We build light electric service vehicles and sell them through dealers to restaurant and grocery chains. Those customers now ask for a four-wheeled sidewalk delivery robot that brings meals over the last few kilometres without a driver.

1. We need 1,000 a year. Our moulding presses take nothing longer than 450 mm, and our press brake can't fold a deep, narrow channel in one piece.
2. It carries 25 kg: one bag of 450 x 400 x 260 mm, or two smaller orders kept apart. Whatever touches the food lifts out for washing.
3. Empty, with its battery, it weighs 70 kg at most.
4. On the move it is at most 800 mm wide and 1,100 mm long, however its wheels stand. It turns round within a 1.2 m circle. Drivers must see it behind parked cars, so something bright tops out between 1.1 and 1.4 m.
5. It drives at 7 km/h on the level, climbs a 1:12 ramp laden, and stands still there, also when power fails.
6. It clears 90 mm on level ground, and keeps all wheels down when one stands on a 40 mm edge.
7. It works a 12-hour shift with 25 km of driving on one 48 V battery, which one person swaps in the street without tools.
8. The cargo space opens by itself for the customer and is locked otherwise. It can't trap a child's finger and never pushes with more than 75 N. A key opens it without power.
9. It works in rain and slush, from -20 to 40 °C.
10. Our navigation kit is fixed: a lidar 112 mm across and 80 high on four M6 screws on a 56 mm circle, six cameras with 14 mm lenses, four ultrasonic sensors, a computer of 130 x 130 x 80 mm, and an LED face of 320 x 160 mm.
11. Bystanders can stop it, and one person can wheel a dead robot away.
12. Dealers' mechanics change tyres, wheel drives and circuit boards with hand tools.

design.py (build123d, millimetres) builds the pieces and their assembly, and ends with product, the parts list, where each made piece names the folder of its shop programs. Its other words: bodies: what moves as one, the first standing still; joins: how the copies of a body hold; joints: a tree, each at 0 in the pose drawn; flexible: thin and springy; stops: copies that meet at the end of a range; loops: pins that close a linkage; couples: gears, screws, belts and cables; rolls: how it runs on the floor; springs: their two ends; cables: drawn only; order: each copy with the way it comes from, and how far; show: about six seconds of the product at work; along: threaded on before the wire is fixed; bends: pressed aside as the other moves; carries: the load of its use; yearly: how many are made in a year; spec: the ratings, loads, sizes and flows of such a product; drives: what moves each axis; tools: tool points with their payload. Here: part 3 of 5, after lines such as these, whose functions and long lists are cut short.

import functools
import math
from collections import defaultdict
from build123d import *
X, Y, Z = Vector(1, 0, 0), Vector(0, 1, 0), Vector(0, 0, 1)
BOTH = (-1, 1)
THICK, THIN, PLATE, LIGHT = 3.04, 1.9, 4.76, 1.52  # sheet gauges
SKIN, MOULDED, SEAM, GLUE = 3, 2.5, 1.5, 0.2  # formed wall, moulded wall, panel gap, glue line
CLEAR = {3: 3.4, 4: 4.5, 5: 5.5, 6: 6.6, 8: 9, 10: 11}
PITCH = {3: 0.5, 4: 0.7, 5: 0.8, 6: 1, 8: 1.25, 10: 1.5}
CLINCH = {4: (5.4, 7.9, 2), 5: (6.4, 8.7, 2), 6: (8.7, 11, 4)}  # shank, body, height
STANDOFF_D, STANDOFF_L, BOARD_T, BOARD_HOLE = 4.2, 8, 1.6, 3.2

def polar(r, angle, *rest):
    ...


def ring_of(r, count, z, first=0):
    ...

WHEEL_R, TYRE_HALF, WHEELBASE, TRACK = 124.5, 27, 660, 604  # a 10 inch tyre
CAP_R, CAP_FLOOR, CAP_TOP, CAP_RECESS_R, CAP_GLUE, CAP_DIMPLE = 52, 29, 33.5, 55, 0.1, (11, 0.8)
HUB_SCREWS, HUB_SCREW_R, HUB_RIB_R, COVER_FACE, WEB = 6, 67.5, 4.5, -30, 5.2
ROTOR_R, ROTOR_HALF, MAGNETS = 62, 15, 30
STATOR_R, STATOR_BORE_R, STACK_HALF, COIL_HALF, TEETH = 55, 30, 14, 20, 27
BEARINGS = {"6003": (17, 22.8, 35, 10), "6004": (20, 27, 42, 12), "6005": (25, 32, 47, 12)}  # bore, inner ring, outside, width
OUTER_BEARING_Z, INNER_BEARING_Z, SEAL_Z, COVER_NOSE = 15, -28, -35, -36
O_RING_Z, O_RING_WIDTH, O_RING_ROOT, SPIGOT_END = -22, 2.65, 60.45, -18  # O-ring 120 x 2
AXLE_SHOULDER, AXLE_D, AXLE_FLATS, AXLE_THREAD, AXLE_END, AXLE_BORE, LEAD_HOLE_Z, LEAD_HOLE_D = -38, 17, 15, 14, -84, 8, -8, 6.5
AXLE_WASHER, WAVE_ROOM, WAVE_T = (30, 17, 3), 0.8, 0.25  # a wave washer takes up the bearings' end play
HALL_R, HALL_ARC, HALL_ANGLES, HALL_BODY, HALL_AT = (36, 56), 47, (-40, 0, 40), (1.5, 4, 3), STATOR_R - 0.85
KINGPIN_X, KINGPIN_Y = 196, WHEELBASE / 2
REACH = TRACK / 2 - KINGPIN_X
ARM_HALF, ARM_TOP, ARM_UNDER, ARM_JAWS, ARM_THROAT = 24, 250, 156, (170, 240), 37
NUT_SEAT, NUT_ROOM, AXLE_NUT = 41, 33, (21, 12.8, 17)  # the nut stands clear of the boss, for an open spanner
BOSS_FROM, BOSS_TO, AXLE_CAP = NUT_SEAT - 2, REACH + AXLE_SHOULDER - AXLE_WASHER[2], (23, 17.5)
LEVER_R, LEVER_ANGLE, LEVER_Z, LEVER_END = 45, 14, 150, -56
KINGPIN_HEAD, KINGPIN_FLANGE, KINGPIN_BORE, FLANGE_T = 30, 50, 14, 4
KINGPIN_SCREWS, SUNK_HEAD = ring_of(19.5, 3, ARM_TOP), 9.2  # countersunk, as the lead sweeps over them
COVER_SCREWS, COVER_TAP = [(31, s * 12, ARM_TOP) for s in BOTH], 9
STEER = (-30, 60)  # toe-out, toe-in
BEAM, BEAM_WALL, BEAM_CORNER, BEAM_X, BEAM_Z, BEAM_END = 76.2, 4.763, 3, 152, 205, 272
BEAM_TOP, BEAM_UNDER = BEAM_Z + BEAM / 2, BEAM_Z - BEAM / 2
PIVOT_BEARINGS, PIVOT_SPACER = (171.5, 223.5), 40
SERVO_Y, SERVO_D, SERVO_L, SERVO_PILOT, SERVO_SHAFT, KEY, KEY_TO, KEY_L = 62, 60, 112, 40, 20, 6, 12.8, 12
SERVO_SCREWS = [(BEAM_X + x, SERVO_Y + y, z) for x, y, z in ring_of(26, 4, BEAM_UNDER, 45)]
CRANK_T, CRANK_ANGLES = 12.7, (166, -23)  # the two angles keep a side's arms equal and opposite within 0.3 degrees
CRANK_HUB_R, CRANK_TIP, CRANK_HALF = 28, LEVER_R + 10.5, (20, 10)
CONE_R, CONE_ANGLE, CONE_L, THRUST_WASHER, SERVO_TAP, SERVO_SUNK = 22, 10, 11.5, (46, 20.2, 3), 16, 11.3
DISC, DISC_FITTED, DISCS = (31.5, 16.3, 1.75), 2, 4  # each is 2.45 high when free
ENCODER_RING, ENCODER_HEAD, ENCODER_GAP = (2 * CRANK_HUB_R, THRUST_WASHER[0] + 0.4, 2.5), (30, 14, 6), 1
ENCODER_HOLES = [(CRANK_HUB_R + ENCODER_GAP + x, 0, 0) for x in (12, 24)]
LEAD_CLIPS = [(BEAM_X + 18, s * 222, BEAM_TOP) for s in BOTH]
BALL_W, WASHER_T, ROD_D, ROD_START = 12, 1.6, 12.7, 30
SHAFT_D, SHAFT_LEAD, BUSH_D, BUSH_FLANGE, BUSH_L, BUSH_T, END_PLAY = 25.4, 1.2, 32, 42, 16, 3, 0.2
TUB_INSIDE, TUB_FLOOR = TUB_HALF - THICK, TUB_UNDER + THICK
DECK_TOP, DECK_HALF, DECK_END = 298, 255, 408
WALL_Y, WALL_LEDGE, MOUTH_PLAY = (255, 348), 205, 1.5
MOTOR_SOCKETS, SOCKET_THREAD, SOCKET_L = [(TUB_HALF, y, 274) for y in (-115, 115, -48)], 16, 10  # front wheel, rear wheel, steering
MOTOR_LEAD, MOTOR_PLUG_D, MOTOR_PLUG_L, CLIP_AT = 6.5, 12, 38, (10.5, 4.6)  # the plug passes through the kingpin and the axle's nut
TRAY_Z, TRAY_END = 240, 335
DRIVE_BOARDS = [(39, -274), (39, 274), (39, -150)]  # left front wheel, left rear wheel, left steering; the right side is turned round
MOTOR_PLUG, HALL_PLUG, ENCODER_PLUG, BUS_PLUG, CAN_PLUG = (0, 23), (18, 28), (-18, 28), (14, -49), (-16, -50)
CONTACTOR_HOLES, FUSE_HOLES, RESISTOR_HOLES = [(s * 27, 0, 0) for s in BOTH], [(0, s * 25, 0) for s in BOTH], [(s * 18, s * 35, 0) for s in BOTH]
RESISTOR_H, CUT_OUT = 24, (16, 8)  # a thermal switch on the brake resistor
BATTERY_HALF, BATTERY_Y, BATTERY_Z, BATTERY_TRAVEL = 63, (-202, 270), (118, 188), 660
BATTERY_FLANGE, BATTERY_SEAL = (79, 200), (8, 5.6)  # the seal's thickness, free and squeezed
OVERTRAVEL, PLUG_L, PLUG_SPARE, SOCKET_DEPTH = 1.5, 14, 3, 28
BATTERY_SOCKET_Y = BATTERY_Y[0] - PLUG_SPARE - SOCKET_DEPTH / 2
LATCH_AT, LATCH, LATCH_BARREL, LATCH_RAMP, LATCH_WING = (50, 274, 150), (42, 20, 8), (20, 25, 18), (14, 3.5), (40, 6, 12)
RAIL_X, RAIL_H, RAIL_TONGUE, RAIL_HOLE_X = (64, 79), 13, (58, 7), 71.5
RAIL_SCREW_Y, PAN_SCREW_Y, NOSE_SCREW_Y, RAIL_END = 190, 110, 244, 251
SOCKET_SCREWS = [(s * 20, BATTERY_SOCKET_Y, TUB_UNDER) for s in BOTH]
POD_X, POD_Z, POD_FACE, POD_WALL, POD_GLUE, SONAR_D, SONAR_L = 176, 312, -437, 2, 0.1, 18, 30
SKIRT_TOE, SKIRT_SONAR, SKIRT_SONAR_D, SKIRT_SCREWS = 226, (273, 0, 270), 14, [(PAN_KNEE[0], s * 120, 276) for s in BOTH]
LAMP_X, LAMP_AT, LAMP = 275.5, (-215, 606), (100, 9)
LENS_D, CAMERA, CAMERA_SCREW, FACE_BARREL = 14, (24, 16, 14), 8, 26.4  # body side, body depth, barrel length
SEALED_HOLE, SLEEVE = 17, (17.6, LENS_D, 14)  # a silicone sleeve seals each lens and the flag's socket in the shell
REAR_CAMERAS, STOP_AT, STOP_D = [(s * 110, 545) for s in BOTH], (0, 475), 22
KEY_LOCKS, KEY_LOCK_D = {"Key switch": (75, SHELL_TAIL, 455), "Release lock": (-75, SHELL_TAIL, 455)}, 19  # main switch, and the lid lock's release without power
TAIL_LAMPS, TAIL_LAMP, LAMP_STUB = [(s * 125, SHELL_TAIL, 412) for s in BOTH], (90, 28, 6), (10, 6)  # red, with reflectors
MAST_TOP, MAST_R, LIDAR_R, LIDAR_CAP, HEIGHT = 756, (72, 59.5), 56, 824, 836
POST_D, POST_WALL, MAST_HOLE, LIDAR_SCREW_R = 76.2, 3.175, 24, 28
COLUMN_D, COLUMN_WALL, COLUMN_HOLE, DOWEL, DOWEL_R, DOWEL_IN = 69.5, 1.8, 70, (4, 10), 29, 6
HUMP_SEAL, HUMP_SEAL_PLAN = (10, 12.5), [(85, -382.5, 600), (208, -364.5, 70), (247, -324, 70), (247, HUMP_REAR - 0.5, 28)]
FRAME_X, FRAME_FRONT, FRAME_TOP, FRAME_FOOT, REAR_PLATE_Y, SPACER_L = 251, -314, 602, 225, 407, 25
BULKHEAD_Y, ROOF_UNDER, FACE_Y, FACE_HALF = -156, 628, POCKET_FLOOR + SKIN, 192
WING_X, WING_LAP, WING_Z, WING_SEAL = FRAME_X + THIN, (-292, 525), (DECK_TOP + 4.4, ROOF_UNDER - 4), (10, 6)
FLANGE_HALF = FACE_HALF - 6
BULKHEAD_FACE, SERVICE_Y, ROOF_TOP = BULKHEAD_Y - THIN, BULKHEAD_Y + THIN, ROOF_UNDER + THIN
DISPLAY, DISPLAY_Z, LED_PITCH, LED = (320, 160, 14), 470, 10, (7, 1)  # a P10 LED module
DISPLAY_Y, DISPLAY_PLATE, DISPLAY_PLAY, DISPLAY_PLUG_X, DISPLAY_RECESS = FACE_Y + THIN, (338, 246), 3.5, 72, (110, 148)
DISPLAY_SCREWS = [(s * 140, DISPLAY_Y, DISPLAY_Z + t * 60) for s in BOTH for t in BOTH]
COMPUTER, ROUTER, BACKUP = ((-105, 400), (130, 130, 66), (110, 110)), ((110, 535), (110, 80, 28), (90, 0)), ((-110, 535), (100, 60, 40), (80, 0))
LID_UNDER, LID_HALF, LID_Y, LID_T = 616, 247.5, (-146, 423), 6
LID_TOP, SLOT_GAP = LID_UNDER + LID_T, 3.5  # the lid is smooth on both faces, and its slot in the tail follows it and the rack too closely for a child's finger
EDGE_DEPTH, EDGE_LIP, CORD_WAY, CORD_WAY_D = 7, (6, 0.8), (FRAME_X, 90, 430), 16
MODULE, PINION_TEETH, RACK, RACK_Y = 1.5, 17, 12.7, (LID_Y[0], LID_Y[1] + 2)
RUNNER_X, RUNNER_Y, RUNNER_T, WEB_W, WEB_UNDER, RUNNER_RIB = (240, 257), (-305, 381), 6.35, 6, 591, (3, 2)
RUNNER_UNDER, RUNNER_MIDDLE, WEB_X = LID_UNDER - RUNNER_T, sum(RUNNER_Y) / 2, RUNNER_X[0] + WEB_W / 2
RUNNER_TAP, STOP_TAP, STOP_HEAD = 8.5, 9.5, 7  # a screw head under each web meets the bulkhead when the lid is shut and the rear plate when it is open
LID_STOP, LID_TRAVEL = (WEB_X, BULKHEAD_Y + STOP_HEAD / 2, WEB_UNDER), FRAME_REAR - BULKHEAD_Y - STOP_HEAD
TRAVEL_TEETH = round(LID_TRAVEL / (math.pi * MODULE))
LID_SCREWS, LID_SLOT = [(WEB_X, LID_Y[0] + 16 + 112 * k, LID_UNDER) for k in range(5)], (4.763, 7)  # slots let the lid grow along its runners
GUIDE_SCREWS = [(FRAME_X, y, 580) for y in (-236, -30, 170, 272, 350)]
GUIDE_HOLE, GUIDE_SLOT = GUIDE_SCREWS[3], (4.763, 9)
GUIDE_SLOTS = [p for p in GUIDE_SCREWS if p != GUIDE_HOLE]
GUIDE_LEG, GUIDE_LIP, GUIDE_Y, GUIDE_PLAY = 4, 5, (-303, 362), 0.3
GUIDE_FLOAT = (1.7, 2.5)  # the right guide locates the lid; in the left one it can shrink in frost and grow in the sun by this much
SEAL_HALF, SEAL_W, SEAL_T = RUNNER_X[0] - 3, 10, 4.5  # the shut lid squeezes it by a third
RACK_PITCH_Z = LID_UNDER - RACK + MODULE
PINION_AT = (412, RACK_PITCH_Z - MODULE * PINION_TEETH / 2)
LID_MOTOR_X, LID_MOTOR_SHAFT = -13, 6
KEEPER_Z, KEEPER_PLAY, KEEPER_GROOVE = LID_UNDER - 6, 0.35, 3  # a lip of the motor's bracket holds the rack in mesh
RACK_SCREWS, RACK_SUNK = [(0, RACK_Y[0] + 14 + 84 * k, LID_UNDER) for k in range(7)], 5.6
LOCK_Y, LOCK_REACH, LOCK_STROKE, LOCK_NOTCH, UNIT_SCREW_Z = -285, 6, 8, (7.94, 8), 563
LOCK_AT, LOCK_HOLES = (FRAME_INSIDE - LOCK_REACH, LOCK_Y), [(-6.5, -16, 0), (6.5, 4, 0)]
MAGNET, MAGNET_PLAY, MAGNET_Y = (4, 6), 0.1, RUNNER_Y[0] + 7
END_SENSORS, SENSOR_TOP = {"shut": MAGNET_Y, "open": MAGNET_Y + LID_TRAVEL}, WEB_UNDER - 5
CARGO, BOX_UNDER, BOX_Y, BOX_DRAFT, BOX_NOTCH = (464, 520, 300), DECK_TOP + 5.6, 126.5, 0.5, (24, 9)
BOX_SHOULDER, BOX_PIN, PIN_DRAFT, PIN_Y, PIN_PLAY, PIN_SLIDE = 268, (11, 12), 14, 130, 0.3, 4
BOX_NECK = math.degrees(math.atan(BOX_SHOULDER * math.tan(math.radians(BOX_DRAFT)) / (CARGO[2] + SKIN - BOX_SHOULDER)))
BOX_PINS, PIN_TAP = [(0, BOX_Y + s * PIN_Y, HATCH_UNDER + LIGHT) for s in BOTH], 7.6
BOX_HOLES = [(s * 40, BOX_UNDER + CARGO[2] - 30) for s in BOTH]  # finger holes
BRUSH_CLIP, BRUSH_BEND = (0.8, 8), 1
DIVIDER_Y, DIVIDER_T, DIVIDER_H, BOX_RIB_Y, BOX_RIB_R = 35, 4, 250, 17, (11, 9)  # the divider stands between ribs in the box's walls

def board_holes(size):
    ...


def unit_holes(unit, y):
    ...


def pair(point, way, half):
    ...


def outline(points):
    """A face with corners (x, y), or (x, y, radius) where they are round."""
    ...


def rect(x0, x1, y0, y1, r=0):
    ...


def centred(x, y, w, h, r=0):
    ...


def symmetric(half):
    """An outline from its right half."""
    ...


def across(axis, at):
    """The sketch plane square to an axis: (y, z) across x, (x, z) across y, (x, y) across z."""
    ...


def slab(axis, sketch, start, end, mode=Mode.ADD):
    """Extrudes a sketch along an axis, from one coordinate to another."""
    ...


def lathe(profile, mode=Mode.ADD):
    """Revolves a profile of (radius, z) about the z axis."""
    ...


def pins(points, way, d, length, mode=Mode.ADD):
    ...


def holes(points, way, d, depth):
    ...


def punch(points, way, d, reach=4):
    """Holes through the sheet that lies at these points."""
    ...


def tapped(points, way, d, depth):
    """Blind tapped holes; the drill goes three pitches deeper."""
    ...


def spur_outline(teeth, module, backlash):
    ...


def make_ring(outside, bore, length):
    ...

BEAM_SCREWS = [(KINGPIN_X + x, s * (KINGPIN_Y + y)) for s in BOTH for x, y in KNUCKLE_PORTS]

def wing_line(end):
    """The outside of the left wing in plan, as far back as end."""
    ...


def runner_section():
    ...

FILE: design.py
def make_runner(side):
    """The left one takes the lock's bolt and the right one the magnet, both in the tongue, which never leaves the shell."""
    width, depth = LOCK_NOTCH
    with BuildPart() as part:
        slab("y", runner_section(), *RUNNER_Y)
        tapped(LID_SCREWS, -Z, 4, RUNNER_TAP)
        tapped([LID_STOP], Z, 4, STOP_TAP)
        if side > 0:
            slab("x", centred(LOCK_Y, WEB_UNDER, width, 2 * depth), RUNNER_X[0], RUNNER_X[0] + WEB_W, Mode.SUBTRACT)
        else:
            holes([(WEB_X, MAGNET_Y, WEB_UNDER)], Z, MAGNET[0] + MAGNET_PLAY, MAGNET[1])
            mirror(about=Plane.YZ, mode=Mode.REPLACE)
    return part.part


def make_lock_runner():
    return make_runner(1)


def make_lid_runner():
    return make_runner(-1)


def guide_section(side):
    """In (x, z); the lower lip rests on the frame's edge."""
    inward, outward = GUIDE_FLOAT if side > 0 else (GUIDE_PLAY, GUIDE_PLAY)
    land, floor, foot = RUNNER_X[1] - RUNNER_RIB[0] - inward, RUNNER_X[1] + outward, GUIDE_SCREWS[0][2] - 7
    low, high, groove, back = RUNNER_UNDER - GUIDE_PLAY, LID_UNDER + GUIDE_PLAY, RUNNER_UNDER - RUNNER_RIB[1] - GUIDE_PLAY, floor + GUIDE_LEG
    return outline([(FRAME_X, foot), (FRAME_X + GUIDE_LEG, foot), (FRAME_X + GUIDE_LEG, FRAME_TOP, 3), (back, FRAME_TOP, 2), (back, high + GUIDE_LIP, 4), (FRAME_X - 0.5, high + GUIDE_LIP), (FRAME_X - 0.5, high),
                    (floor, high), (floor, groove), (land, groove), (land, low), (FRAME_X - 1, low), (FRAME_X - 1, FRAME_TOP), (FRAME_X, FRAME_TOP)])


def make_guide(side):
    width, length = GUIDE_SLOT
    with BuildPart() as part:
        slab("y", guide_section(side), *GUIDE_Y)
        holes([GUIDE_HOLE], X, CLEAR[4], GUIDE_LEG)
        slab("x", Sketch([centred(y, z, length, width, width / 2) for _, y, z in GUIDE_SLOTS]), FRAME_X, FRAME_X + GUIDE_LEG, Mode.SUBTRACT)
        if side < 0:
            mirror(about=Plane.YZ, mode=Mode.REPLACE)
    return part.part


def make_left_guide():
    return make_guide(1)


def make_right_guide():
    return make_guide(-1)


BACKLASH, RACK_PILOT = 0.15, (2.2, 7.5)
RACK_GAPS = [PINION_AT[0] - math.pi * MODULE * k for k in range(-2, TRAVEL_TEETH + 2)]

def rack_section():
    half, low, high = RACK / 2, KEEPER_Z - KEEPER_PLAY, KEEPER_Z + THIN + KEEPER_PLAY
    return outline([(-half, LID_UNDER - RACK), (half, LID_UNDER - RACK), (half, LID_UNDER), (-half, LID_UNDER), (-half, high), (KEEPER_GROOVE - half, high), (KEEPER_GROOVE - half, low), (-half, low)])


def make_rack():
    flank, half = math.tan(math.radians(20)), math.pi * MODULE / 4 + BACKLASH / 2
    gaps = [outline([(y + s * (half - flank * h), RACK_PITCH_Z + h) for s, h in ((-1, -2 * MODULE), (1, -2 * MODULE), (1, 1.25 * MODULE), (-1, 1.25 * MODULE))]) for y in RACK_GAPS]
    with BuildPart() as part:
        slab("y", rack_section(), *RACK_Y)
        add([Solid.extrude(across("x", -RACK) * gap, X * 2 * RACK) for gap in gaps], mode=Mode.SUBTRACT)
        holes(RACK_SCREWS, -Z, *RACK_PILOT)
    return part.part


PINION_HALF, PINION_HUB = 7, (18, 9)


def make_pinion():
    with BuildPart() as part:
        extrude(spur_outline(PINION_TEETH, MODULE, BACKLASH), amount=PINION_HALF, both=True)
        pins([(0, 0, PINION_HALF)], Z, *PINION_HUB)
        Hole(LID_MOTOR_SHAFT / 2)
        holes([(0, 0, PINION_HALF + PINION_HUB[1] / 2)], -X, 4, PINION_HUB[0])
    return part.part


def box_body(wall=0.0, above=0.0):
    """The cargo box; z = 0 is its underside."""
    (foot, top), half = BOX_RIB_R, CARGO[0] / 2 + SKIN
    with BuildPart() as rib:
        lathe([(0, -1), (foot + wall, -1), (top + wall, DIVIDER_H + top + wall, top + wall - 0.1), (0, DIVIDER_H + top + wall)])
    (pin_r, pin_h), lift, slope = BOX_PIN, BOX_UNDER - BOX_PINS[0][2], math.tan(math.radians(PIN_DRAFT))
    r = pin_r - lift * slope + PIN_PLAY + wall * math.hypot(1, slope)
    with BuildPart() as dimples:
        with BuildSketch():
            with Locations((0, -PIN_Y)):
                Circle(r)
            with Locations((0, PIN_Y)):
                SlotCenterToCenter(2 * PIN_SLIDE, 2 * r, 90)
        extrude(amount=pin_h - lift + 1 + wall, taper=PIN_DRAFT)
        fillet(dimples.edges().group_by(Axis.Z)[-1], 2 + wall)
    with BuildPart() as part:
        extrude(across("z", wall) * centred(0, 0, CARGO[0] + 2 * (SKIN - wall), CARGO[1] + 2 * (SKIN - wall), 30 - wall), amount=BOX_SHOULDER - wall, taper=-BOX_DRAFT)
        extrude(part.faces().sort_by(Axis.Z)[-1], amount=CARGO[2] + SKIN + above - BOX_SHOULDER, taper=BOX_NECK)
        fillet(part.edges().group_by(Axis.Z)[0], 12 - wall)
        add(dimples.part, mode=Mode.SUBTRACT)
        add([Pos(s * half, DIVIDER_Y + t * BOX_RIB_Y) * Rot(0, s * BOX_DRAFT, 90 - 90 * s) * rib.part for s in BOTH for t in BOTH], mode=Mode.SUBTRACT)
    return part.part


def make_cargo_box():
    body, room = box_body(), box_body(SKIN, 1)
    with BuildPart() as part:
        add(body)
        add(room, mode=Mode.SUBTRACT)
        punch([(x, 0, z - BOX_UNDER) for x, z in BOX_HOLES], Y, 25, CARGO[1])
        slab("y", centred(0, CARGO[2] + SKIN, BOX_NOTCH[0], 2 * BOX_NOTCH[1]), -CARGO[1], CARGO[1], Mode.SUBTRACT)  # the rack's way
    return part.part


def box_pin_profile():
    """From the tip down."""
    r, h = BOX_PIN
    tip = r - (h - 1) * math.tan(math.radians(PIN_DRAFT))
    return [(tip - 1.2, h), (tip, h - 1), (r, 0)]


def make_box_pin():
    with BuildPart() as part:
        lathe([(0, BOX_PIN[1]), *box_pin_profile(), (0, 0)])
        tapped([(0, 0, 0)], Z, 4, PIN_TAP)
    return part.part


def make_divider():
    half = CARGO[0] / 2 - 1.5
    with BuildPart() as part:
        slab("y", rect(-half, half, 0, DIVIDER_H, 14), -DIVIDER_T / 2, DIVIDER_T / 2)
        slab("y", centred(0, DIVIDER_H - 35, 100, 28, 14), -DIVIDER_T, DIVIDER_T, Mode.SUBTRACT)
    return part.part


# Bought parts
def hexagon(across_flats):
    return outline([polar(across_flats / math.sqrt(3), 60 * k) for k in range(6)])


def make_button_screw(d, length):
    r, h, key = {3: (2.85, 1.65, 2), 4: (3.8, 2.2, 2.5), 5: (4.75, 2.75, 3), 6: (5.25, 3.3, 4), 8: (7, 4.4, 5), 10: (8.75, 5.5, 6)}[d]
    with BuildPart() as part:
        lathe([(0, -length), (d / 2, -length), (d / 2, 0), (r, 0), (r, 0.2 * h), (0.75 * r, 0.7 * h), (0.43 * r, h), (0, h)])
        slab("z", hexagon(key), 0.3 * h, h, Mode.SUBTRACT)
    return part.part


def make_cap_screw(d, length):
    r, key = {4: (3.5, 3), 5: (4.25, 4), 6: (5, 5), 8: (6.5, 6)}[d]
    with BuildPart() as part:
        lathe([(0, -length), (d / 2, -length), (d / 2, 0), (r, 0), (r, d), (0, d)])
        slab("z", hexagon(key), 0.45 * d, d, Mode.SUBTRACT)
    return part.part


def make_tapping_screw(d, length):
    with BuildPart() as part:
        lathe([(0, -length), (0.1 * d, -length), (d / 2, 0.8 * d - length), (d / 2, 0), (0.94 * d, 0), (0.94 * d, 0.48 * d), (0.64 * d, 0.82 * d), (0, 0.82 * d)])
    return part.part


def make_sunk_screw(d, length):
    with BuildPart() as part:
        lathe([(0, -length), (d / 2, -length), (d / 2, -0.62 * d), (1.12 * d, 0), (0, 0)])
        slab("z", hexagon(0.625 * d), -0.45 * d, 0, Mode.SUBTRACT)
    return part.part


def make_sunk_tapping_screw(d, length):
    with BuildPart() as part:
        lathe([(0, -length), (0.1 * d, -length), (d / 2, 0.8 * d - length), (d / 2, (d - RACK_SUNK) / 2), (RACK_SUNK / 2, 0), (0, 0)])
        slab("z", hexagon(0.7 * d), -0.35 * d, 0, Mode.SUBTRACT)
    return part.part


EYE_Z = 7.5


def make_eye_screw(d, length):
    """Its collar is as large as a cap screw's head."""
    with BuildPart() as part:
        lathe([(0, -length), (d / 2, -length), (d / 2, 0), (STOP_HEAD / 2, 0), (STOP_HEAD / 2, d), (0, d)])
        slab("x", symmetric([(3, d), (3, EYE_Z + 3, 3)]), -1.5, 1.5)
        punch([(0, 0, EYE_Z)], X, 3)
    return part.part


def make_security_screw(d, length):
    screw = make_button_screw(d, length)
    with BuildPart() as part:
        add(screw)
        pins([(0, 0, 0)], Z, 0.25 * d, 0.5 * d)
    return part.part


def make_flange_screw(d, length):
    screw = make_button_screw(d, length)
    with BuildPart() as part:
        add(screw)
        pins([(0, 0, 0)], Z, 2.35 * d, 0.15 * d)
    return part.part


def make_dowel(d, length):
    with BuildPart() as part:
        lathe([(0, 0), (0.4 * d, 0), (d / 2, 0.1 * d), (d / 2, length - 0.1 * d), (0.4 * d, length), (0, length)])
    return part.part


def make_set_screw(d, length):
    with BuildPart() as part:
        lathe([(0, -length), (0.4 * d, -length), (d / 2, 0.1 * d - length), (d / 2, 0), (0, 0)])
        slab("z", hexagon(d / 2), -d / 2, 0, Mode.SUBTRACT)
    return part.part


def make_nut(d, across_flats, height):
    with BuildPart() as part:
        extrude(hexagon(across_flats), amount=height)
        Hole(d / 2)
    return part.part


def make_lock_nut(d, across_flats, hexagon_h, height):
    with BuildPart() as part:
        extrude(hexagon(across_flats), amount=hexagon_h)
        pins([(0, 0, 0)], Z, 0.94 * across_flats, height)
        Hole(d / 2)
    return part.part


def make_clinch_nut(d):
    shank, body, height = CLINCH[d]
    with BuildPart() as part:
        lathe([(d / 2, -0.9), (shank / 2, -0.9), (shank / 2, 0), (body / 2, 0), (body / 2, height), (d / 2, height)])
    return part.part


def make_bearing_ring(size, outer):
    bore, split_at, outside, width = BEARINGS[size]
    return make_ring(outside, split_at + 0.1, width) if outer else make_ring(split_at, bore, width)


def make_o_ring():
    with BuildPart() as part:
        Torus(61, 1)
    return part.part


def make_shaft_seal():
    with BuildPart() as part:
        lathe([(15, 0), (15, 5), (13.5, 5), (13.5, 1.5), (11.5, 1.5), (11.2, 4), (9.9, 3.6), (10.5, 0)])
    return part.part


def stator_teeth():
    shoe = 180 / TEETH - 1.3
    with BuildSketch() as sheet:
        Circle(STATOR_BORE_R + 5)
        add([Rot(0, 0, 360 * k / TEETH) * outline([(33, -2.5), (52.2, -2.5), polar(53.2, -shoe), polar(57, -shoe), polar(57, shoe), polar(53.2, shoe), (52.2, 2.5), (33, 2.5)]) for k in range(TEETH)])
        Circle(STATOR_R, mode=Mode.INTERSECT)
        Circle(STATOR_BORE_R, mode=Mode.SUBTRACT)
    return sheet.sketch


def make_stator_core():
    sheet, (t, w, h) = stator_teeth(), HALL_BODY
    with BuildPart() as part:
        extrude(sheet, amount=STACK_HALF, both=True)
        slab("z", Sketch([Rot(0, 0, a) * rect(HALL_AT - t / 2, STATOR_R + 1, -w / 2 - 0.1, w / 2 + 0.1) for a in HALL_ANGLES]), -STACK_HALF, h - STACK_HALF, Mode.SUBTRACT)
    return part.part


def make_hall_sensor():
    """Its leads go on through the board, which they clock to the teeth"""
    t, w, h = HALL_BODY
    with BuildPart() as part:
        slab("z", centred(HALL_AT, 0, t, w), -STACK_HALF, h - STACK_HALF)
        pins([(HALL_AT, 1.27 * k, -STACK_HALF) for k in (-1, 0, 1)], -Z, 0.5, COIL_HALF - STACK_HALF)
    return part.part


def make_wave_washer():
    """Drawn 0.2 higher than its room."""
    rise = (WAVE_ROOM + 0.2 - WAVE_T) / 2
    wave = [(x, rise * (1 + math.cos(math.pi * x / 9.7)) - 0.1) for x in range(-12, 13)]
    with BuildPart() as part:
        with BuildSketch(across("y", -12)):
            with BuildLine():
                low, high = Spline(*wave), Spline(*[(x, z + WAVE_T) for x, z in wave])
                Line(low @ 0, high @ 0)
                Line(low @ 1, high @ 1)
            make_face()
        extrude(amount=24, dir=Y)
        lathe([(8.65, -1), (10.8, -1), (10.8, 2), (8.65, 2)], Mode.INTERSECT)
    return part.part


def make_rocker_bush():
    """z = 0 is under the flange."""
    r, bore = BUSH_D / 2 + 0.02, SHAFT_D / 2 + 0.05
    with BuildPart() as part:
        lathe([(r - 0.5, -BUSH_L), (r, -BUSH_L + 1.5), (r, 0), (BUSH_FLANGE / 2, 0), (BUSH_FLANGE / 2, BUSH_T), (bore + 1, BUSH_T), (bore, BUSH_T - 1), (bore, 0.5 - BUSH_L), (bore + 0.5, -BUSH_L)])
    return part.part


def make_stator_winding():
    with BuildPart() as coil:
        loft([across("x", r) * centred(0, 0, w, 2 * COIL_HALF, 3.6) for r, w in ((35.4, 7.8), (52, 11.2))])
        slab("x", centred(0, 0, 5, 2 * STACK_HALF), 30, 55, Mode.SUBTRACT)
    with BuildPart() as part:
        add([Rot(0, 0, 360 * k / TEETH) * coil.part for k in range(TEETH)])
        lathe([(33.5, -18.5), (36.5, -18.5), (36.5, -15.5), (33.5, -15.5)])  # the links from coil to coil
    return part.part


def make_magnet_ring():
    with BuildPart() as part:
        with BuildSketch():
            Circle(ROTOR_R - 0.02)
            Circle(STATOR_R + 0.6, mode=Mode.SUBTRACT)
            with PolarLocations(STATOR_R + 1.5, MAGNETS):
                Rectangle(4, 1, mode=Mode.SUBTRACT)
        extrude(amount=ROTOR_HALF, both=True)
    return part.part


def thread(d, start, way, depth, male=False, pitch=None):
    return {"male": male, "d": d, "pitch": pitch or PITCH[d], "from": list(start), "to": list(Vector(start) + way * depth)}


SERVO_HOLES = [(x - BEAM_X, y - SERVO_Y, 0) for x, y, _ in SERVO_SCREWS]
SERVO_FACE = BEAM_UNDER + BEAM_WALL
SERVO_TIP = LEVER_Z + 0.5 - SERVO_FACE


def make_servo_case():
    r = SERVO_D / 2
    with BuildPart() as part:
        lathe([(13, -3), (SERVO_PILOT / 2, -3), (SERVO_PILOT / 2, 0), (r, 0), (r, 58), (r - 1, 58), (r - 1, 62), (r, 62), (r, SERVO_L, 3), (0, SERVO_L), (0, 12), (13, 12)])
        holes(SERVO_HOLES, Z, 5, 10)
    return part.part


def make_servo_output():
    shoulder = LEVER_Z + CRANK_T + THRUST_WASHER[2] - SERVO_FACE
    with BuildPart() as part:
        lathe([(0, SERVO_TIP), (SERVO_SHAFT / 2 - 0.01, SERVO_TIP), (SERVO_SHAFT / 2 - 0.01, shoulder), (12.95, shoulder), (12.95, 11.95), (0, 11.95)])
        slab("z", key_section(), SERVO_TIP, SERVO_TIP + KEY_L, Mode.SUBTRACT)
        holes([(0, 0, SERVO_TIP)], Z, 6, SERVO_TAP)
    return part.part


def key_section():
    return centred(KEY_TO - 0.3 - KEY / 2, 0, KEY, KEY - 0.02)


def make_parallel_key():
    with BuildPart() as part:
        slab("z", key_section(), SERVO_TIP, SERVO_TIP + KEY_L)
    return part.part


def make_disc_spring():
    """As fitted; it stands on its outer rim."""
    outer, inner, t = DISC[0] / 2, DISC[1] / 2, DISC[2]
    with BuildPart() as part:
        lathe([(inner, DISC_FITTED - t), (outer - 1, 0), (outer, 0), (outer, t), (inner + 1, DISC_FITTED), (inner, DISC_FITTED)])
    return part.part


def make_encoder_head():
    """About the crank's axis; z = 0 lies on the beam."""
    (length, width, height), face = ENCODER_HEAD, CRANK_HUB_R + ENCODER_GAP
    with BuildPart() as part:
        slab("z", rect(face, face + length, -width / 2, width / 2, 2), -height, 0)
        holes(ENCODER_HOLES, -Z, CLEAR[4], height)
    return part.part


def make_rod_end():
    with BuildPart() as part:
        Cylinder(12, 9)
        pins([(10, 0, 0)], X, 8, 32)
        Sphere(8, mode=Mode.SUBTRACT)
    return part.part


def make_rod_end_ball():
    with BuildPart() as part:
        Sphere(7.95)
        Box(20, 20, BALL_W, mode=Mode.INTERSECT)
        Hole(4.01)
    return part.part


def make_buffer(d, h):
    with BuildPart() as part:
        lathe([(0, -6), (3, -6), (3, 0), (d / 2, 0), (d / 2, h, 2), (0, h)])
    return part.part


def make_motor_socket():
    """z = 0 lies on the tub's wall, inside; the thread points out."""
    with BuildPart() as part:
        lathe([(0, -12), (6.5, -12), (6.5, -3), (10, -3), (10, 0), (SOCKET_THREAD / 2, 0), (SOCKET_THREAD / 2, SOCKET_L), (MOTOR_PLUG_D / 2 - 0.95, SOCKET_L), (MOTOR_PLUG_D / 2 - 0.95, 2), (0, 2)])
    return part.part


def make_grommet(d, t):
    r = d / 2
    with BuildPart() as part:
        lathe([(r - 3, -2), (r + 2, -2), (r + 2, 0), (r, 0), (r, t), (r + 2, t), (r + 2, t + 2), (r - 3, t + 2)])
    return part.part


def make_sealed_grommet(d, t, leads=()):
    """A closed plug, split to take leads (x, diameter) whose ends are already made up."""
    rim = make_grommet(d, t)
    with BuildPart() as part:
        add(rim)
        pins([(0, 0, t)], Z, d, 2)
        for x, lead in leads:
            punch([(x, 0, t)], Z, lead)
    return part.part


def make_motor_plug():
    r = MOTOR_PLUG_D / 2
    with BuildPart() as part:
        lathe([(0, 2), (r - 1, 2), (r - 1, SOCKET_L), (r, SOCKET_L), (r, MOTOR_PLUG_L - 8), (4, MOTOR_PLUG_L), (0, MOTOR_PLUG_L)])
    return part.part


def make_lead_clip():
    with BuildPart() as part:
        slab("y", rect(-5, CLIP_AT[0], 0, 2), -5, 5)
        pins([(CLIP_AT[0], -5, CLIP_AT[1])], Y, 2 * CLIP_AT[1], 10)
        holes([(CLIP_AT[0], -5, CLIP_AT[1])], Y, MOTOR_LEAD, 10)
        punch([(0, 0, 0)], Z, CLEAR[4])
    return part.part


def make_face_nut():
    with BuildPart() as part:
        lathe([(2.5, 0), (10, 0), (10, 1.2), (4.5, 1.2), (4.5, 6.2), (2.5, 6.2)])
    return part.part


def make_battery():
    (front, back), (low, high), groove, (half, top), seat = BATTERY_Y, BATTERY_Z, TUB_FLOOR + RAIL_TONGUE[1] - 0.3, BATTERY_FLANGE, WALL_Y[0] + BATTERY_SEAL[1]
    with BuildPart() as part:
        slab("y", rect(-BATTERY_HALF, BATTERY_HALF, low, high, 4), front, RAIL_END + OVERTRAVEL)
        slab("y", Sketch([rect(*sorted((s * (RAIL_TONGUE[0] - 0.5), s * 70)), groove, TUB_FLOOR + RAIL_H + 0.3) for s in BOTH]), front, RAIL_END + OVERTRAVEL, Mode.SUBTRACT)
        slab("y", battery_neck(), RAIL_END + OVERTRAVEL, seat)
        slab("y", rect(-half, half, low, top, 3), seat, back)
        slab("x", rect(back - 1, back + 34, 165, 177, 3), -74, 26)  # handle
        slab("z", rect(-66, 18, back, back + 26, 3), 160, 180, Mode.SUBTRACT)
        slab("y", centred(0, 135, 40, 12, 3), front - PLUG_L, front)  # plug
        holes([(LATCH_AT[0], back, LATCH_AT[2])], -Y, LATCH_BARREL[0] + 0.1, LATCH_BARREL[1] + 0.05)
    return part.part


def battery_neck():
    return rect(-BATTERY_HALF, BATTERY_HALF, BATTERY_Z[0] + 2, BATTERY_Z[1], 4)


def make_battery_seal():
    """It presses on the rear wall and wipes the tub's floor."""
    (half, top), (free, squeezed) = BATTERY_FLANGE, BATTERY_SEAL
    with BuildPart() as part:
        slab("y", rect(1 - half, half - 1, TUB_FLOOR - 1.1, top - 1, 2) - battery_neck(), WALL_Y[0] + (squeezed - free) / 2, WALL_Y[0] + (squeezed + free) / 2)
    return part.part


def make_battery_latch():
    (x, y, z), (reach, width, t), (d, sunk, proud), (run, rise) = LATCH_AT, LATCH, LATCH_BARREL, LATCH_RAMP
    face, low = BATTERY_Y[1] + proud, z - width / 2
    with BuildPart() as part:
        pins([(x, face, z)], -Y, d, sunk + proud)
        slab("y", outline([(x, low), (x + reach, low, 3), (x + reach, low + width, 3), (x, low + width)]), y, y + t)
        slab("x", outline([(y + t - rise, low), (y + t, low), (y + t, low + run)]), x + reach / 2, x + reach, Mode.SUBTRACT)
        slab("y", centred(x, z, *LATCH_WING[:2], 2), face, face + LATCH_WING[2])
        slab("y", centred(x, z, 9, 2), face, face + LATCH_WING[2], Mode.SUBTRACT)
    return part.part


def make_battery_socket():
    with BuildPart() as part:
        slab("z", centred(0, BATTERY_SOCKET_Y, 56, SOCKET_DEPTH, 3), TUB_FLOOR, 148)
        slab("y", centred(0, 135, 40.4, 12.4, 3), BATTERY_Y[0] - PLUG_L - PLUG_SPARE, BATTERY_Y[0], Mode.SUBTRACT)
        chamfer(part.faces().sort_by(Axis.Y)[-1].inner_wires()[0].edges(), 1.5)
        holes([(x, y, TUB_FLOOR) for x, y, _ in SOCKET_SCREWS], Z, 5, 9)
    return part.part


def make_contactor():
    with BuildPart() as part:
        slab("z", centred(0, 0, 66, 16, 7), 0, 8)
        pins([(0, 0, 0)], Z, 40, 32)
        pins([(0, s * 10, 32) for s in BOTH], Z, 8, 5)
        holes(CONTACTOR_HOLES, Z, 4, 8)
    return part.part


def make_main_fuse():
    with BuildPart() as part:
        slab("z", centred(0, 0, 20, 62, 4), 0, 8)
        slab("z", centred(0, 0, 20, 42, 3), 8, 22)
        holes(FUSE_HOLES, Z, 4, 8)
    return part.part


def make_brake_resistor():
    with BuildPart() as part:
        slab("z", centred(0, 0, 48, 98, 2), 0, 8)
        slab("y", centred(0, RESISTOR_H / 2, 27, RESISTOR_H, 5), -49, 49)
        pins([(0, 0, RESISTOR_H)], Z, *CUT_OUT)
        holes(RESISTOR_HOLES, Z, 4, 8)
    return part.part


def unit_points(unit):
    return [(x - unit[0][0], z - unit[0][1], 0) for x, _, z in unit_holes(unit, 0)]


def make_unit(unit):
    """A boxed unit that stands on z = 0 and is screwed on from behind."""
    w, h, depth = unit[1]
    with BuildPart() as part:
        slab("z", centred(0, 0, w, h, 5), 0, depth)
        holes(unit_points(unit), Z, 4, 8)
        if unit is COMPUTER:
            slab("z", Sketch([centred(8 * k, 0, 5, h) for k in range(-7, 8)]), depth - 30, depth, Mode.SUBTRACT)
            slab("z", centred(0, 0, 70, 70, 6) - Face(Wire.make_circle(33)), depth, depth + 14)
            pins([(0, 0, depth)], Z, 28, 13)
            add([Solid.extrude(Rot(0, 0, 360 * k / 7) * across("z", depth + 3) * rect(12, 31, -5, 5), Z * 8) for k in range(7)])
    return part.part


CAMERA_HOLES = pair((0, 0, 0), X, CAMERA_SCREW)


def make_camera(barrel=CAMERA[2]):
    side, depth, _ = CAMERA
    with BuildPart() as part:
        slab("z", centred(0, 0, side, side, 4), 0, depth)
        lathe([(0, depth), (LENS_D / 2 - 0.03, depth), (LENS_D / 2 - 0.03, depth + barrel, 0.5), (5.5, depth + barrel), (5, depth + barrel - 1), (0, depth + barrel)])
        holes(CAMERA_HOLES, Z, 3, 6)
    return part.part


def make_sonar():
    with BuildPart() as part:
        lathe([(0, -SONAR_L), (SONAR_D / 2, -SONAR_L), (SONAR_D / 2, 0), (11, 0), (10.5, 1.4), (8, 1.4), (8, 0.4), (7, 0.4), (7, 1.2), (0, 1.2)])
    return part.part


def make_side_sonar():
    with BuildPart() as part:
        pins([(0, 0, 0)], -Z, SKIRT_SONAR_D, 20)
    return part.part


SPEAKER_HOLES = pair((0, 0, 0), X, 28)


def make_speaker():
    with BuildPart() as part:
        slab("z", centred(0, 0, 76, 64, 8), 0, 23)
        lathe([(0, 18), (8, 16), (28, 23), (0, 23)], Mode.SUBTRACT)
        holes(SPEAKER_HOLES, Z, 3, 6)
    return part.part


def make_lamp():
    with BuildPart() as part:
        slab("z", centred(0, 0, LAMP[0], LAMP[1], LAMP[1] / 2), -9, 0.6)
    return part.part


def make_tail_lamp():
    w, h, t = TAIL_LAMP
    with BuildPart() as part:
        slab("z", centred(0, 0, w, h, 10), 0, t)
        fillet(part.edges().group_by(Axis.Z)[-1], t / 2)
        pins([(0, 0, 0)], -Z, *LAMP_STUB)
    return part.part


DISPLAY_HOLES = [(x, z - DISPLAY_Z, 0) for x, _, z in DISPLAY_SCREWS]


def make_display():
    w, h, depth = DISPLAY
    with BuildPart() as part:
        slab("z", centred(0, 0, w, h), 0, depth - LED[1])
        with BuildSketch(across("z", depth - LED[1])):
            with GridLocations(LED_PITCH, LED_PITCH, w // LED_PITCH, h // LED_PITCH):
                Rectangle(LED[0], LED[0])
        extrude(amount=LED[1])
        for s in BOTH:  # two recesses, with the sockets for data and for 5 V
            slab("z", centred(s * DISPLAY_PLUG_X, 0, *DISPLAY_RECESS, 4) - centred(s * DISPLAY_PLUG_X, 0, 26, 10), 0, 9, Mode.SUBTRACT)
        holes(DISPLAY_HOLES, Z, 4, 8)
    return part.part


LIDAR_HOLES = ring_of(LIDAR_SCREW_R, 4, 0, 45)


def make_lidar_base():
    with BuildPart() as part:
        lathe([(0, 0), (LIDAR_R - 3, 0), (LIDAR_R - 3, 15), (5, 15), (5, 50), (0, 50)])
        holes(LIDAR_HOLES, Z, 6, 13.5)
        holes(ring_of(DOWEL_R, 2, 0), Z, DOWEL[0] + 0.05, 5)
    return part.part


def make_lidar_rotor():
    with BuildPart() as part:
        lathe([(5.05, 15.1), (12, 15.1), (12, 17), (46, 17), (46, 66), (0, 66), (0, 50.1), (5.05, 50.1)])
        slab("z", rect(36, 50, -40, 40), 22, 66, Mode.SUBTRACT)
        pins([(36, s * 14, 44) for s in BOTH], X, 24, 6)
    return part.part


def make_lidar_cap():
    h = HEIGHT - LIDAR_CAP
    with BuildPart() as part:
        lathe([(0, 0), (LIDAR_R + 0.5, 0), (LIDAR_R + 0.5, h, 2.5), (0, h)])
    return part.part


def make_lid_motor():
    with BuildPart() as part:
        lathe([(3.05, 1.5), (6, 1.5), (6, 0), (14, 0), (14, -34), (13.5, -34), (13.5, -76, 2), (0, -76), (0, -8), (3.05, -8)])
        holes(pair((0, 0, 0), X, 10), -Z, 3, 6)
    return part.part


def make_lid_motor_shaft():
    with BuildPart() as part:
        pins([(0, 0, -7.95)], Z, LID_MOTOR_SHAFT - 0.02, 37)
        slab("z", rect(-4, -2.5, -4, 4), 8, 30, Mode.SUBTRACT)
    return part.part


SENSOR_HOLES = pair((0, 0, 0), X, 4)
LOCK_TOP, BOLT_TOP = WEB_UNDER - 2 - UNIT_SCREW_Z, WEB_UNDER + LOCK_STROKE - 1.5 - UNIT_SCREW_Z


def make_lock_body():
    with BuildPart() as part:
        slab("z", rect(-11, 11, -22, LOCK_TOP, 2), 0, 2 * LOCK_REACH)
        holes([(0, LOCK_TOP, LOCK_REACH)], -Y, 6.1, 22 + LOCK_STROKE)
        holes(LOCK_HOLES, Z, 3, 6)
    return part.part


def make_lock_bolt():
    with BuildPart() as part:
        pins([(0, LOCK_TOP - 22, LOCK_REACH)], Y, 6, BOLT_TOP - LOCK_TOP + 22)
    return part.part


def make_end_sensor():
    with BuildPart() as part:
        slab("z", rect(-7, 7, -8, SENSOR_TOP - UNIT_SCREW_Z, 2), 0, 8)
        holes(SENSOR_HOLES, Z, 3, 6)
    return part.part


def make_hex_spacer():
    with BuildPart() as part:
        extrude(hexagon(10), amount=SPACER_L)
        pins([(0, 0, 0)], -Z, 5, 6)
        holes([(0, 0, SPACER_L)], -Z, 5, 10)
    return part.part


def make_stop_button():
    with BuildPart() as part:
        lathe([(0, -36), (9.5, -36), (9.5, -16), (STOP_D / 2, -16), (STOP_D / 2, 0), (15, 0), (15, 3), (9, 3), (9, 9), (19, 9), (19, 19, 6), (0, 19)])
    return part.part


def make_disc(d, height):
    with BuildPart() as part:
        lathe([(0, 0), (d / 2, 0), (d / 2, height, min(1.5, height / 3)), (0, height)])
    return part.part


def make_lid_seal():
    with BuildPart() as part:
        slab("x", rect(0, SEAL_T, -SEAL_W / 2, SEAL_W / 2), -SEAL_HALF, SEAL_HALF)
    return part.part


def make_sensing_edge():
    """A soft nose round a contact strip, stuck on the lid's front edge."""
    (lap, t), front = EDGE_LIP, LID_Y[0]
    tip, top, under = front - EDGE_DEPTH, LID_TOP + t, LID_UNDER + BRUSH_BEND + 0.2  # clear of the box's brush
    with BuildPart() as part:
        slab("x", outline([(front, under), (front, LID_TOP), (front + lap, LID_TOP), (front + lap, top), (tip, top, 2.5), (tip, under, 2.5)]), -LID_HALF, LID_HALF)
    return part.part


def make_wing_seal():
    """Laid along the left wing's foot."""
    line, (width, height), out = [(FLANGE_HALF, FACE_Y), *wing_line(FRAME_FRONT)], WING_SEAL, DECK_HALF - WING_X
    shift = out * math.tan(math.radians(22.5))
    moves = [(0, -out), (shift, -out), (out, -shift), (out, 0)]
    outer, inner = ([(x + u * k, y + v * k) for (x, y), (u, v) in zip(line, moves)] for k in (1, 1 - width / out))
    with BuildPart() as part:
        extrude(outline(outer + inner[::-1]), amount=height / 2, both=True)
    return part.part


def make_box_brush():
    """Its clip grips the rim; z = 0 is the rim. The rack parts the bristles."""
    (t, grip), rim = BRUSH_CLIP, BOX_UNDER + CARGO[2] + SKIN
    flare = grip / 2 * math.tan(math.radians(BOX_NECK))
    plan = lambda out: centred(0, 0, CARGO[0] + 2 * (SKIN + flare + out), CARGO[1] + 2 * (SKIN + flare + out), 30 + flare + out)
    with BuildPart() as part:
        slab("z", plan(t) - plan(-SKIN - t), -grip, t)
        slab("z", plan(-0.1) - plan(0.05 - SKIN), -grip, 0, Mode.SUBTRACT)
        slab("z", plan(0) - plan(-SKIN), t, LID_UNDER + BRUSH_BEND - rim)
        extrude((plan(0) - plan(-SKIN)) & centred(0, 0, BOX_NOTCH[0], 2 * CARGO[1]), amount=BOX_NOTCH[1], dir=-Z)
        slab("y", rect(-RACK / 2, RACK / 2, LID_UNDER - RACK - rim, 20), -CARGO[1], CARGO[1], Mode.SUBTRACT)
    return part.part


def make_hump_seal():
    plan = symmetric(HUMP_SEAL_PLAN)
    with BuildPart() as part:
        with BuildSketch():
            add(plan)
            offset(amount=-HUMP_SEAL[0], mode=Mode.SUBTRACT)
        extrude(amount=HUMP_SEAL[1])
    return part.part


def make_key_lock():
    with BuildPart() as part:
        lathe([(0, -30), (8, -30), (8, -14), (KEY_LOCK_D / 2, -14), (KEY_LOCK_D / 2, 0), (11.5, 0), (11.5, 3, 1.5), (0, 3)])
        slab("z", centred(0, 0, 2, 9), -6, 3, Mode.SUBTRACT)
    return part.part


def make_push_button():
    with BuildPart() as part:
        lathe([(0, -30), (8, -30), (8, -14), (KEY_LOCK_D / 2, -14), (KEY_LOCK_D / 2, 0), (11.5, 0), (11.5, 2, 1), (7.5, 2), (7.5, 4, 1), (0, 4)])
    return part.part


def make_foot():
    with BuildPart() as part:
        lathe([(0, -6), (8.4, -6), (10, 0), (0, 0)])
    return part.part


# Where each copy goes, what it moves with, and the order of assembly
HERE = Location()
PLUG_Z, PLUG_Y = TRAY_Z + STANDOFF_L + BOARD_T + 10, SERVICE_Y - STANDOFF_L - BOARD_T - 9
places, bodies, joins, order = defaultdict(list), defaultdict(list, frame=[]), [], []
joints, loops, stops, springs, drives, cables, tyres = [], [], [], [], [], [], []


def put(piece, at=HERE, body="frame", joined=None):
    places[piece].append(at)
    name = f"{piece}-{len(places[piece])}"
    bodies[body].append(name)
    if joined:
        joins.append([name, *joined])
    return name


def aim(point, way, x_way=None):
    return Plane(Vector(point), x_dir=x_way or (Y if abs(way.X) > 0.9 else X), z_dir=way).location

def spot(frame, point):
    return [round(v, 3) for v in (frame * Pos(point)).position]


def heading(frame, way):
    return [round(v, 5) for v in (frame * Pos(way)).position - frame.position]


def step(names, way=None, travel=0, frame=HERE, **more):
    names = [names] if isinstance(names, str) else list(names)
    return {"put": names, **({"from": heading(frame, way), "travel": travel} if way else {}), **more}


def group(name, steps):
    order.append({"group": name, "steps": steps})
    return "@" + name


def screws(piece, points, way, frame=HERE, body="frame", offset=0, past=()):
    """Drives screws along way; their heads bear at the points, or offset before them. In a bay they come in by the moves of past."""
    names, travel = [put(piece, frame * aim(Vector(p) - way * offset, -way), body) for p in points], float(piece.split("x")[-1]) + 8
    return {"put": names, "path": [list(move) for move in (way * -travel, *past)]} if past else step(names, -way, travel, frame)


def clinch(sheet, d, points, way, grip):
    """Presses nuts into the far face of the sheet, grip beyond the points."""
    return step([put(f"Clinch nut M{d}", aim(Vector(p) + way * grip, way), joined=(sheet, "press")) for p in points], way, 6)


def standoffs(sheet, points, way):
    return step([put("Standoff M3x8", aim(p, way), joined=(sheet, "press")) for p in points], -way, STANDOFF_L + 2)


def board(piece, size, at):
    at = at * Pos(0, 0, STANDOFF_L)
    return [step(put(piece, at), Z, 30, at), screws("Screw M3x6", board_holes(size), -Z, at, offset=BOARD_T)]


def fitted(piece, at, points, screw, wall):
    """A unit on a sheet, screwed on from the sheet's other face."""
    return [step(put(piece, at), Z, 30, at), screws(screw, points, Z, at, offset=wall)]


def camera(at, screw, wall, piece="Camera", reach=CAMERA[2]):
    """A camera with the sleeve that seals it in the shell."""
    steps = fitted(piece, at, CAMERA_HOLES, screw, wall)
    return [*steps, step(put("Lens seal", at * Pos(0, 0, CAMERA[1] + reach - SLEEVE[2]), joined=(steps[0]["put"][0], "glue")), Z, 20, at)]


def flipped(points, side):
    return [(side * x, y, z) for x, y, z in points]


def bearing(size, at, inner, outer):
    return [put(f"Bearing {size} inner ring", at, inner), put(f"Bearing {size} outer ring", at, outer)]


def hinge(name, on, moves, at, axis, **more):
    joints.append({"name": name, "type": "hinge", "on": on, "moves": moves, "at": list(at), "axis": list(axis), **more})


def cable(d, points, frame=HERE, body="frame", finish="black rubber"):
    """A point is (x, y, z), or (body, point, direction) where it lies on another body or must pass straight through a hole."""
    full = [p if isinstance(tuple(p)[0], str) else (body, p, None) for p in points]
    line = [Vector(p[1]) for p in full]
    ways = [b - a for a, b in zip(line, line[1:])]
    cables.append({"d": d, "finish": finish, "through": [[on, spot(frame, p), heading(frame, (way or a + b).normalized())] for (on, p, way), a, b in zip(full, ways[:1] + ways, ways + ways[-1:])]})


def through(point, way, half=6, body="frame"):
    return [(body, Vector(point) + way * s * half, way) for s in BOTH]


def plug(at, way=Z):
    return "frame", (*at, PLUG_Z), way


def drive_plug(k, at):
    """A plug of the left side's drive board k, entered from above."""
    (x, y), s = DRIVE_BOARDS[k], -1 if DRIVE_BOARDS[k][1] > 0 else 1
    return plug((x + s * at[0], y + s * at[1]), -Z)


def pigtail(k, side):
    """From the left side's motor socket k to its drive board: the phases, the Hall leads, and for the steering the encoder's."""
    start = Vector(MOTOR_SOCKETS[k]) - X * (THICK + 12)
    for d, to in ((5, MOTOR_PLUG), (3, HALL_PLUG), (3, ENCODER_PLUG))[:3 if k == 2 else 2]:
        end = drive_plug(k, to)
        (x, y, _), way = end[1], math.copysign(1, end[1][1] - start.Y)
        cable(d, [("frame", start, -X), (start.X - 16, start.Y + way * 14, 281), (x, y - way * 18, 283), end], side)


def motor_wheel(name, at, arm):
    wheel = name + " wheel"
    axle = put("Axle", at, arm)
    carrier = put("Stator carrier", at, arm, (axle, "press"))  # on a knurl
    core, winding = put("Stator core", at, arm, (carrier, "glue")), put("Stator winding", at, arm)
    hall = put("Hall board", at * Pos(0, 0, -COIL_HALF) * Rot(180, 0, 0), arm, (winding, "glue"))
    latches = [put("Hall sensor", at * Rot(0, 0, angle), arm, (core, "glue")) for angle in HALL_ANGLES]
    stator = group(name + " stator", [step(axle), step(put("Lead bush", at * aim((4.6, 0, LEAD_HOLE_Z), X), arm, (axle, "glue")), X, 12, at), step(put("Axle bush", at * Pos(0, 0, AXLE_END), arm, (axle, "glue")), -Z, 14, at),
                                      step(carrier, Z, 30, at), step([core, winding], Z, 50, at), step(latches, -Z, 12, at), step(hall, -Z, 70, at)])
    washer = put("Wave washer", at * Pos(0, 0, OUTER_BEARING_Z - WAVE_ROOM), arm)
    shell, cover = put("Hub shell", at, wheel), put("Hub cover", at, wheel)
    magnets = put("Magnet ring", at, wheel, (shell, "glue"))
    outer, inner = bearing("6003", at * Pos(0, 0, OUTER_BEARING_Z), arm, wheel), bearing("6004", at * Pos(0, 0, INNER_BEARING_Z), arm, wheel)
    joins.extend([[outer[1], shell, "press"], [inner[1], cover, "press"]])
    side = group(name + " hub cover", [step(cover), step(put("Shaft seal", at * Pos(0, 0, SEAL_Z), wheel, (cover, "press")), Z, 25, at), step(inner, Z, 15, at),
                                       step(put("O-ring", at * Pos(0, 0, O_RING_Z), wheel), Z, 10, at)])
    tyre = put("Tyre", at, wheel)
    tyres.append([wheel, tyre])
    hinge(wheel, arm, wheel, spot(at, (0, 0, 0)), X)
    drives.append({"joint": wheel, "by": [core, magnets], "rated": 7, "peak": 22, "speed": 1025})
    for d, side_y, end in ((3, 0.75, (34.5, 0, -17)), (1.5, -1.5, (38, 0, -22.6))):  # phases to the winding; Hall and thermistor leads to their board
        cable(d, [(0, side_y, LEAD_HOLE_Z - 10), (arm, (7, side_y, LEAD_HOLE_Z), X), (arm, (16, side_y, LEAD_HOLE_Z), X), (27.5, side_y, -14.5), (31, side_y, end[2] + 0.5), (end[0], side_y, end[2])], at, arm, "yellow plastic")
    return group(wheel, [step(shell), step(outer, -Z, 55, at), step(magnets, -Z, 45, at), step(washer, -Z, 45, at), step(stator, -Z, 60, at), step(tyre, -Z, 120, at), step(side, -Z, 70, at),
                         screws("Screw M4x12", ring_of(HUB_SCREW_R, HUB_SCREWS, COVER_FACE), Z, at, wheel),
                         step(put("Hub cap", at * Pos(0, 0, CAP_FLOOR + CAP_GLUE), wheel, (shell, "glue")), Z, 10, at)])


def corner(name, side, end, beam):
    """A knuckle with its arm and wheel; gives the steps that fit them to the beam."""
    at, arm, hand = side * Pos(KINGPIN_X, end * KINGPIN_Y), name + " arm", "A" if end > 0 else "B"
    knuckle = put("Knuckle " + hand, at * Pos(0, 0, BEAM_Z), beam)
    low, high = (bearing("6005", at * Pos(0, 0, z), arm, beam) for z in PIVOT_BEARINGS)
    spacers = at * Pos(0, 0, PIVOT_BEARINGS[1] - PIVOT_SPACER)
    joins.extend([[low[1], knuckle, "press"], [high[1], knuckle, "press"]])
    pivot = group(name + " knuckle", [step(knuckle), step(high, -Z, 70), step([put("Bearing spacer", spacers, beam), put("Inner spacer", spacers, arm)], -Z, 60), step(low, -Z, 20)])
    wheel = motor_wheel(name, at * aim((REACH, 0, WHEEL_R), X, Z), arm)
    nut = put("Axle nut", at * aim((NUT_SEAT, 0, WHEEL_R), -X), arm)
    leg = group(name + " leg", [step(put("Wheel arm", at, arm)), step(put("Washer M16", at * aim((BOSS_TO, 0, WHEEL_R), X), arm), X, 10, at), step(wheel, X, 50, at), step(nut, -X, 20, at),
                                step(put("Axle cap", at * aim((BOSS_FROM, 0, WHEEL_R), -X), arm, (nut, "press")), -X, 20, at),
                                step(put("Thrust ring", at * Pos(0, 0, ARM_JAWS[0]), arm), Z, 10), {"put": [pivot], "path": [[0, 0, 0.75], heading(at, Y * -end * 80)]},
                                step(put("Kingpin", at * Pos(0, 0, ARM_TOP), arm), Z, 100), screws("Sunk screw M4x12", KINGPIN_SCREWS, -Z, at, arm, FLANGE_T),
                                step(put("Arm cover " + hand, at, arm), Z, 100), screws("Screw M4x10", COVER_SCREWS, -Z, at, arm, MOULDED)])
    hinge(arm, beam, arm, spot(at, (0, 0, BEAM_Z)), Z * end, range=list(STEER))
    # The lead lies flat over the kingpin, 5 under the deck at full bump, and swings in a wide bow from its clip to the tub
    foot, socket, axis, inward = LEAD_CLIPS[end > 0], Vector(MOTOR_SOCKETS[end > 0]), Vector(KINGPIN_X, end * KINGPIN_Y), Y * -end
    eye = Vector(foot) + (CLIP_AT[0], 0, CLIP_AT[1])
    cable(MOTOR_LEAD, [(arm, axis + (REACH + LEAD_HOLE_Z - 8, 0, WHEEL_R), -X), (arm, axis + (20, 0, WHEEL_R), -X), (arm, axis + Z * (WHEEL_R + 22), Z), (arm, axis + Z * (ARM_TOP - 8), Z),
                       (beam, axis + inward * 20 + Z * 259, inward), (beam, axis + inward * 58 + (-4, 0, 259), inward), *through(eye, inward, 5, beam), (beam, (195, end * 176, 258), None),
                       (189, end * 130, 270), ("frame", socket + X * (MOTOR_PLUG_L + 20), -X), ("frame", socket + X * (MOTOR_PLUG_L - THICK), -X)], side)
    pigtail(end > 0, side)
    lead = [step(put("Lead clip", side * Pos(foot), beam), Z, 10), screws("Screw M4x8", [foot], -Z, side, beam, 2)]
    points = [(x, y) for x, y in BEAM_SCREWS if y * end > 0]
    return [step(leg, Y * end, 50, side), screws("Screw M8x20", [(*p, BEAM_TOP) for p in points], -Z, side, beam), screws("Screw M8x20", [(*p, BEAM_UNDER) for p in points], Z, side, beam), *lead]


def steering_rod(name, piece, side, ends, crank):
    rod, way = name + " rod", (ends[1] - ends[0]).normalized()
    bar = put(piece, side * aim(ends[0] + way * ROD_START, way, Z), rod)
    steps, washers, bolts = [step(bar)], [], []
    for point, inward, body, bolt in zip(ends, (way, -way), (crank, name + " arm"), ("Bolt M8x25", "Bolt M8x30")):
        eye = side * aim(point, Z, inward)
        fitting = group(f"{rod} end on {body}", [step([put("Rod end", eye, rod), put("Rod end ball", eye, body)]),
                                                 step(put("Jam nut M8", side * aim(point + inward * ROD_START, -inward, Z.cross(inward)), rod), inward, 20, side)])
        steps.append(step(fitting, -inward, 20, side))
        washers.append(put("Washer M8", eye * Pos(0, 0, BALL_W / 2), body))
        bolts.append(screws(bolt, [point], Z, side, body, BALL_W / 2))
    hinge(rod, crank, rod, spot(side, ends[0]), Z)
    loops.append({"between": [rod, name + " arm"], "at": spot(side, ends[1]), "axis": list(Z)})
    return [step(washers, -Z, 20), step(group(rod, steps), -Z, 60), *bolts]
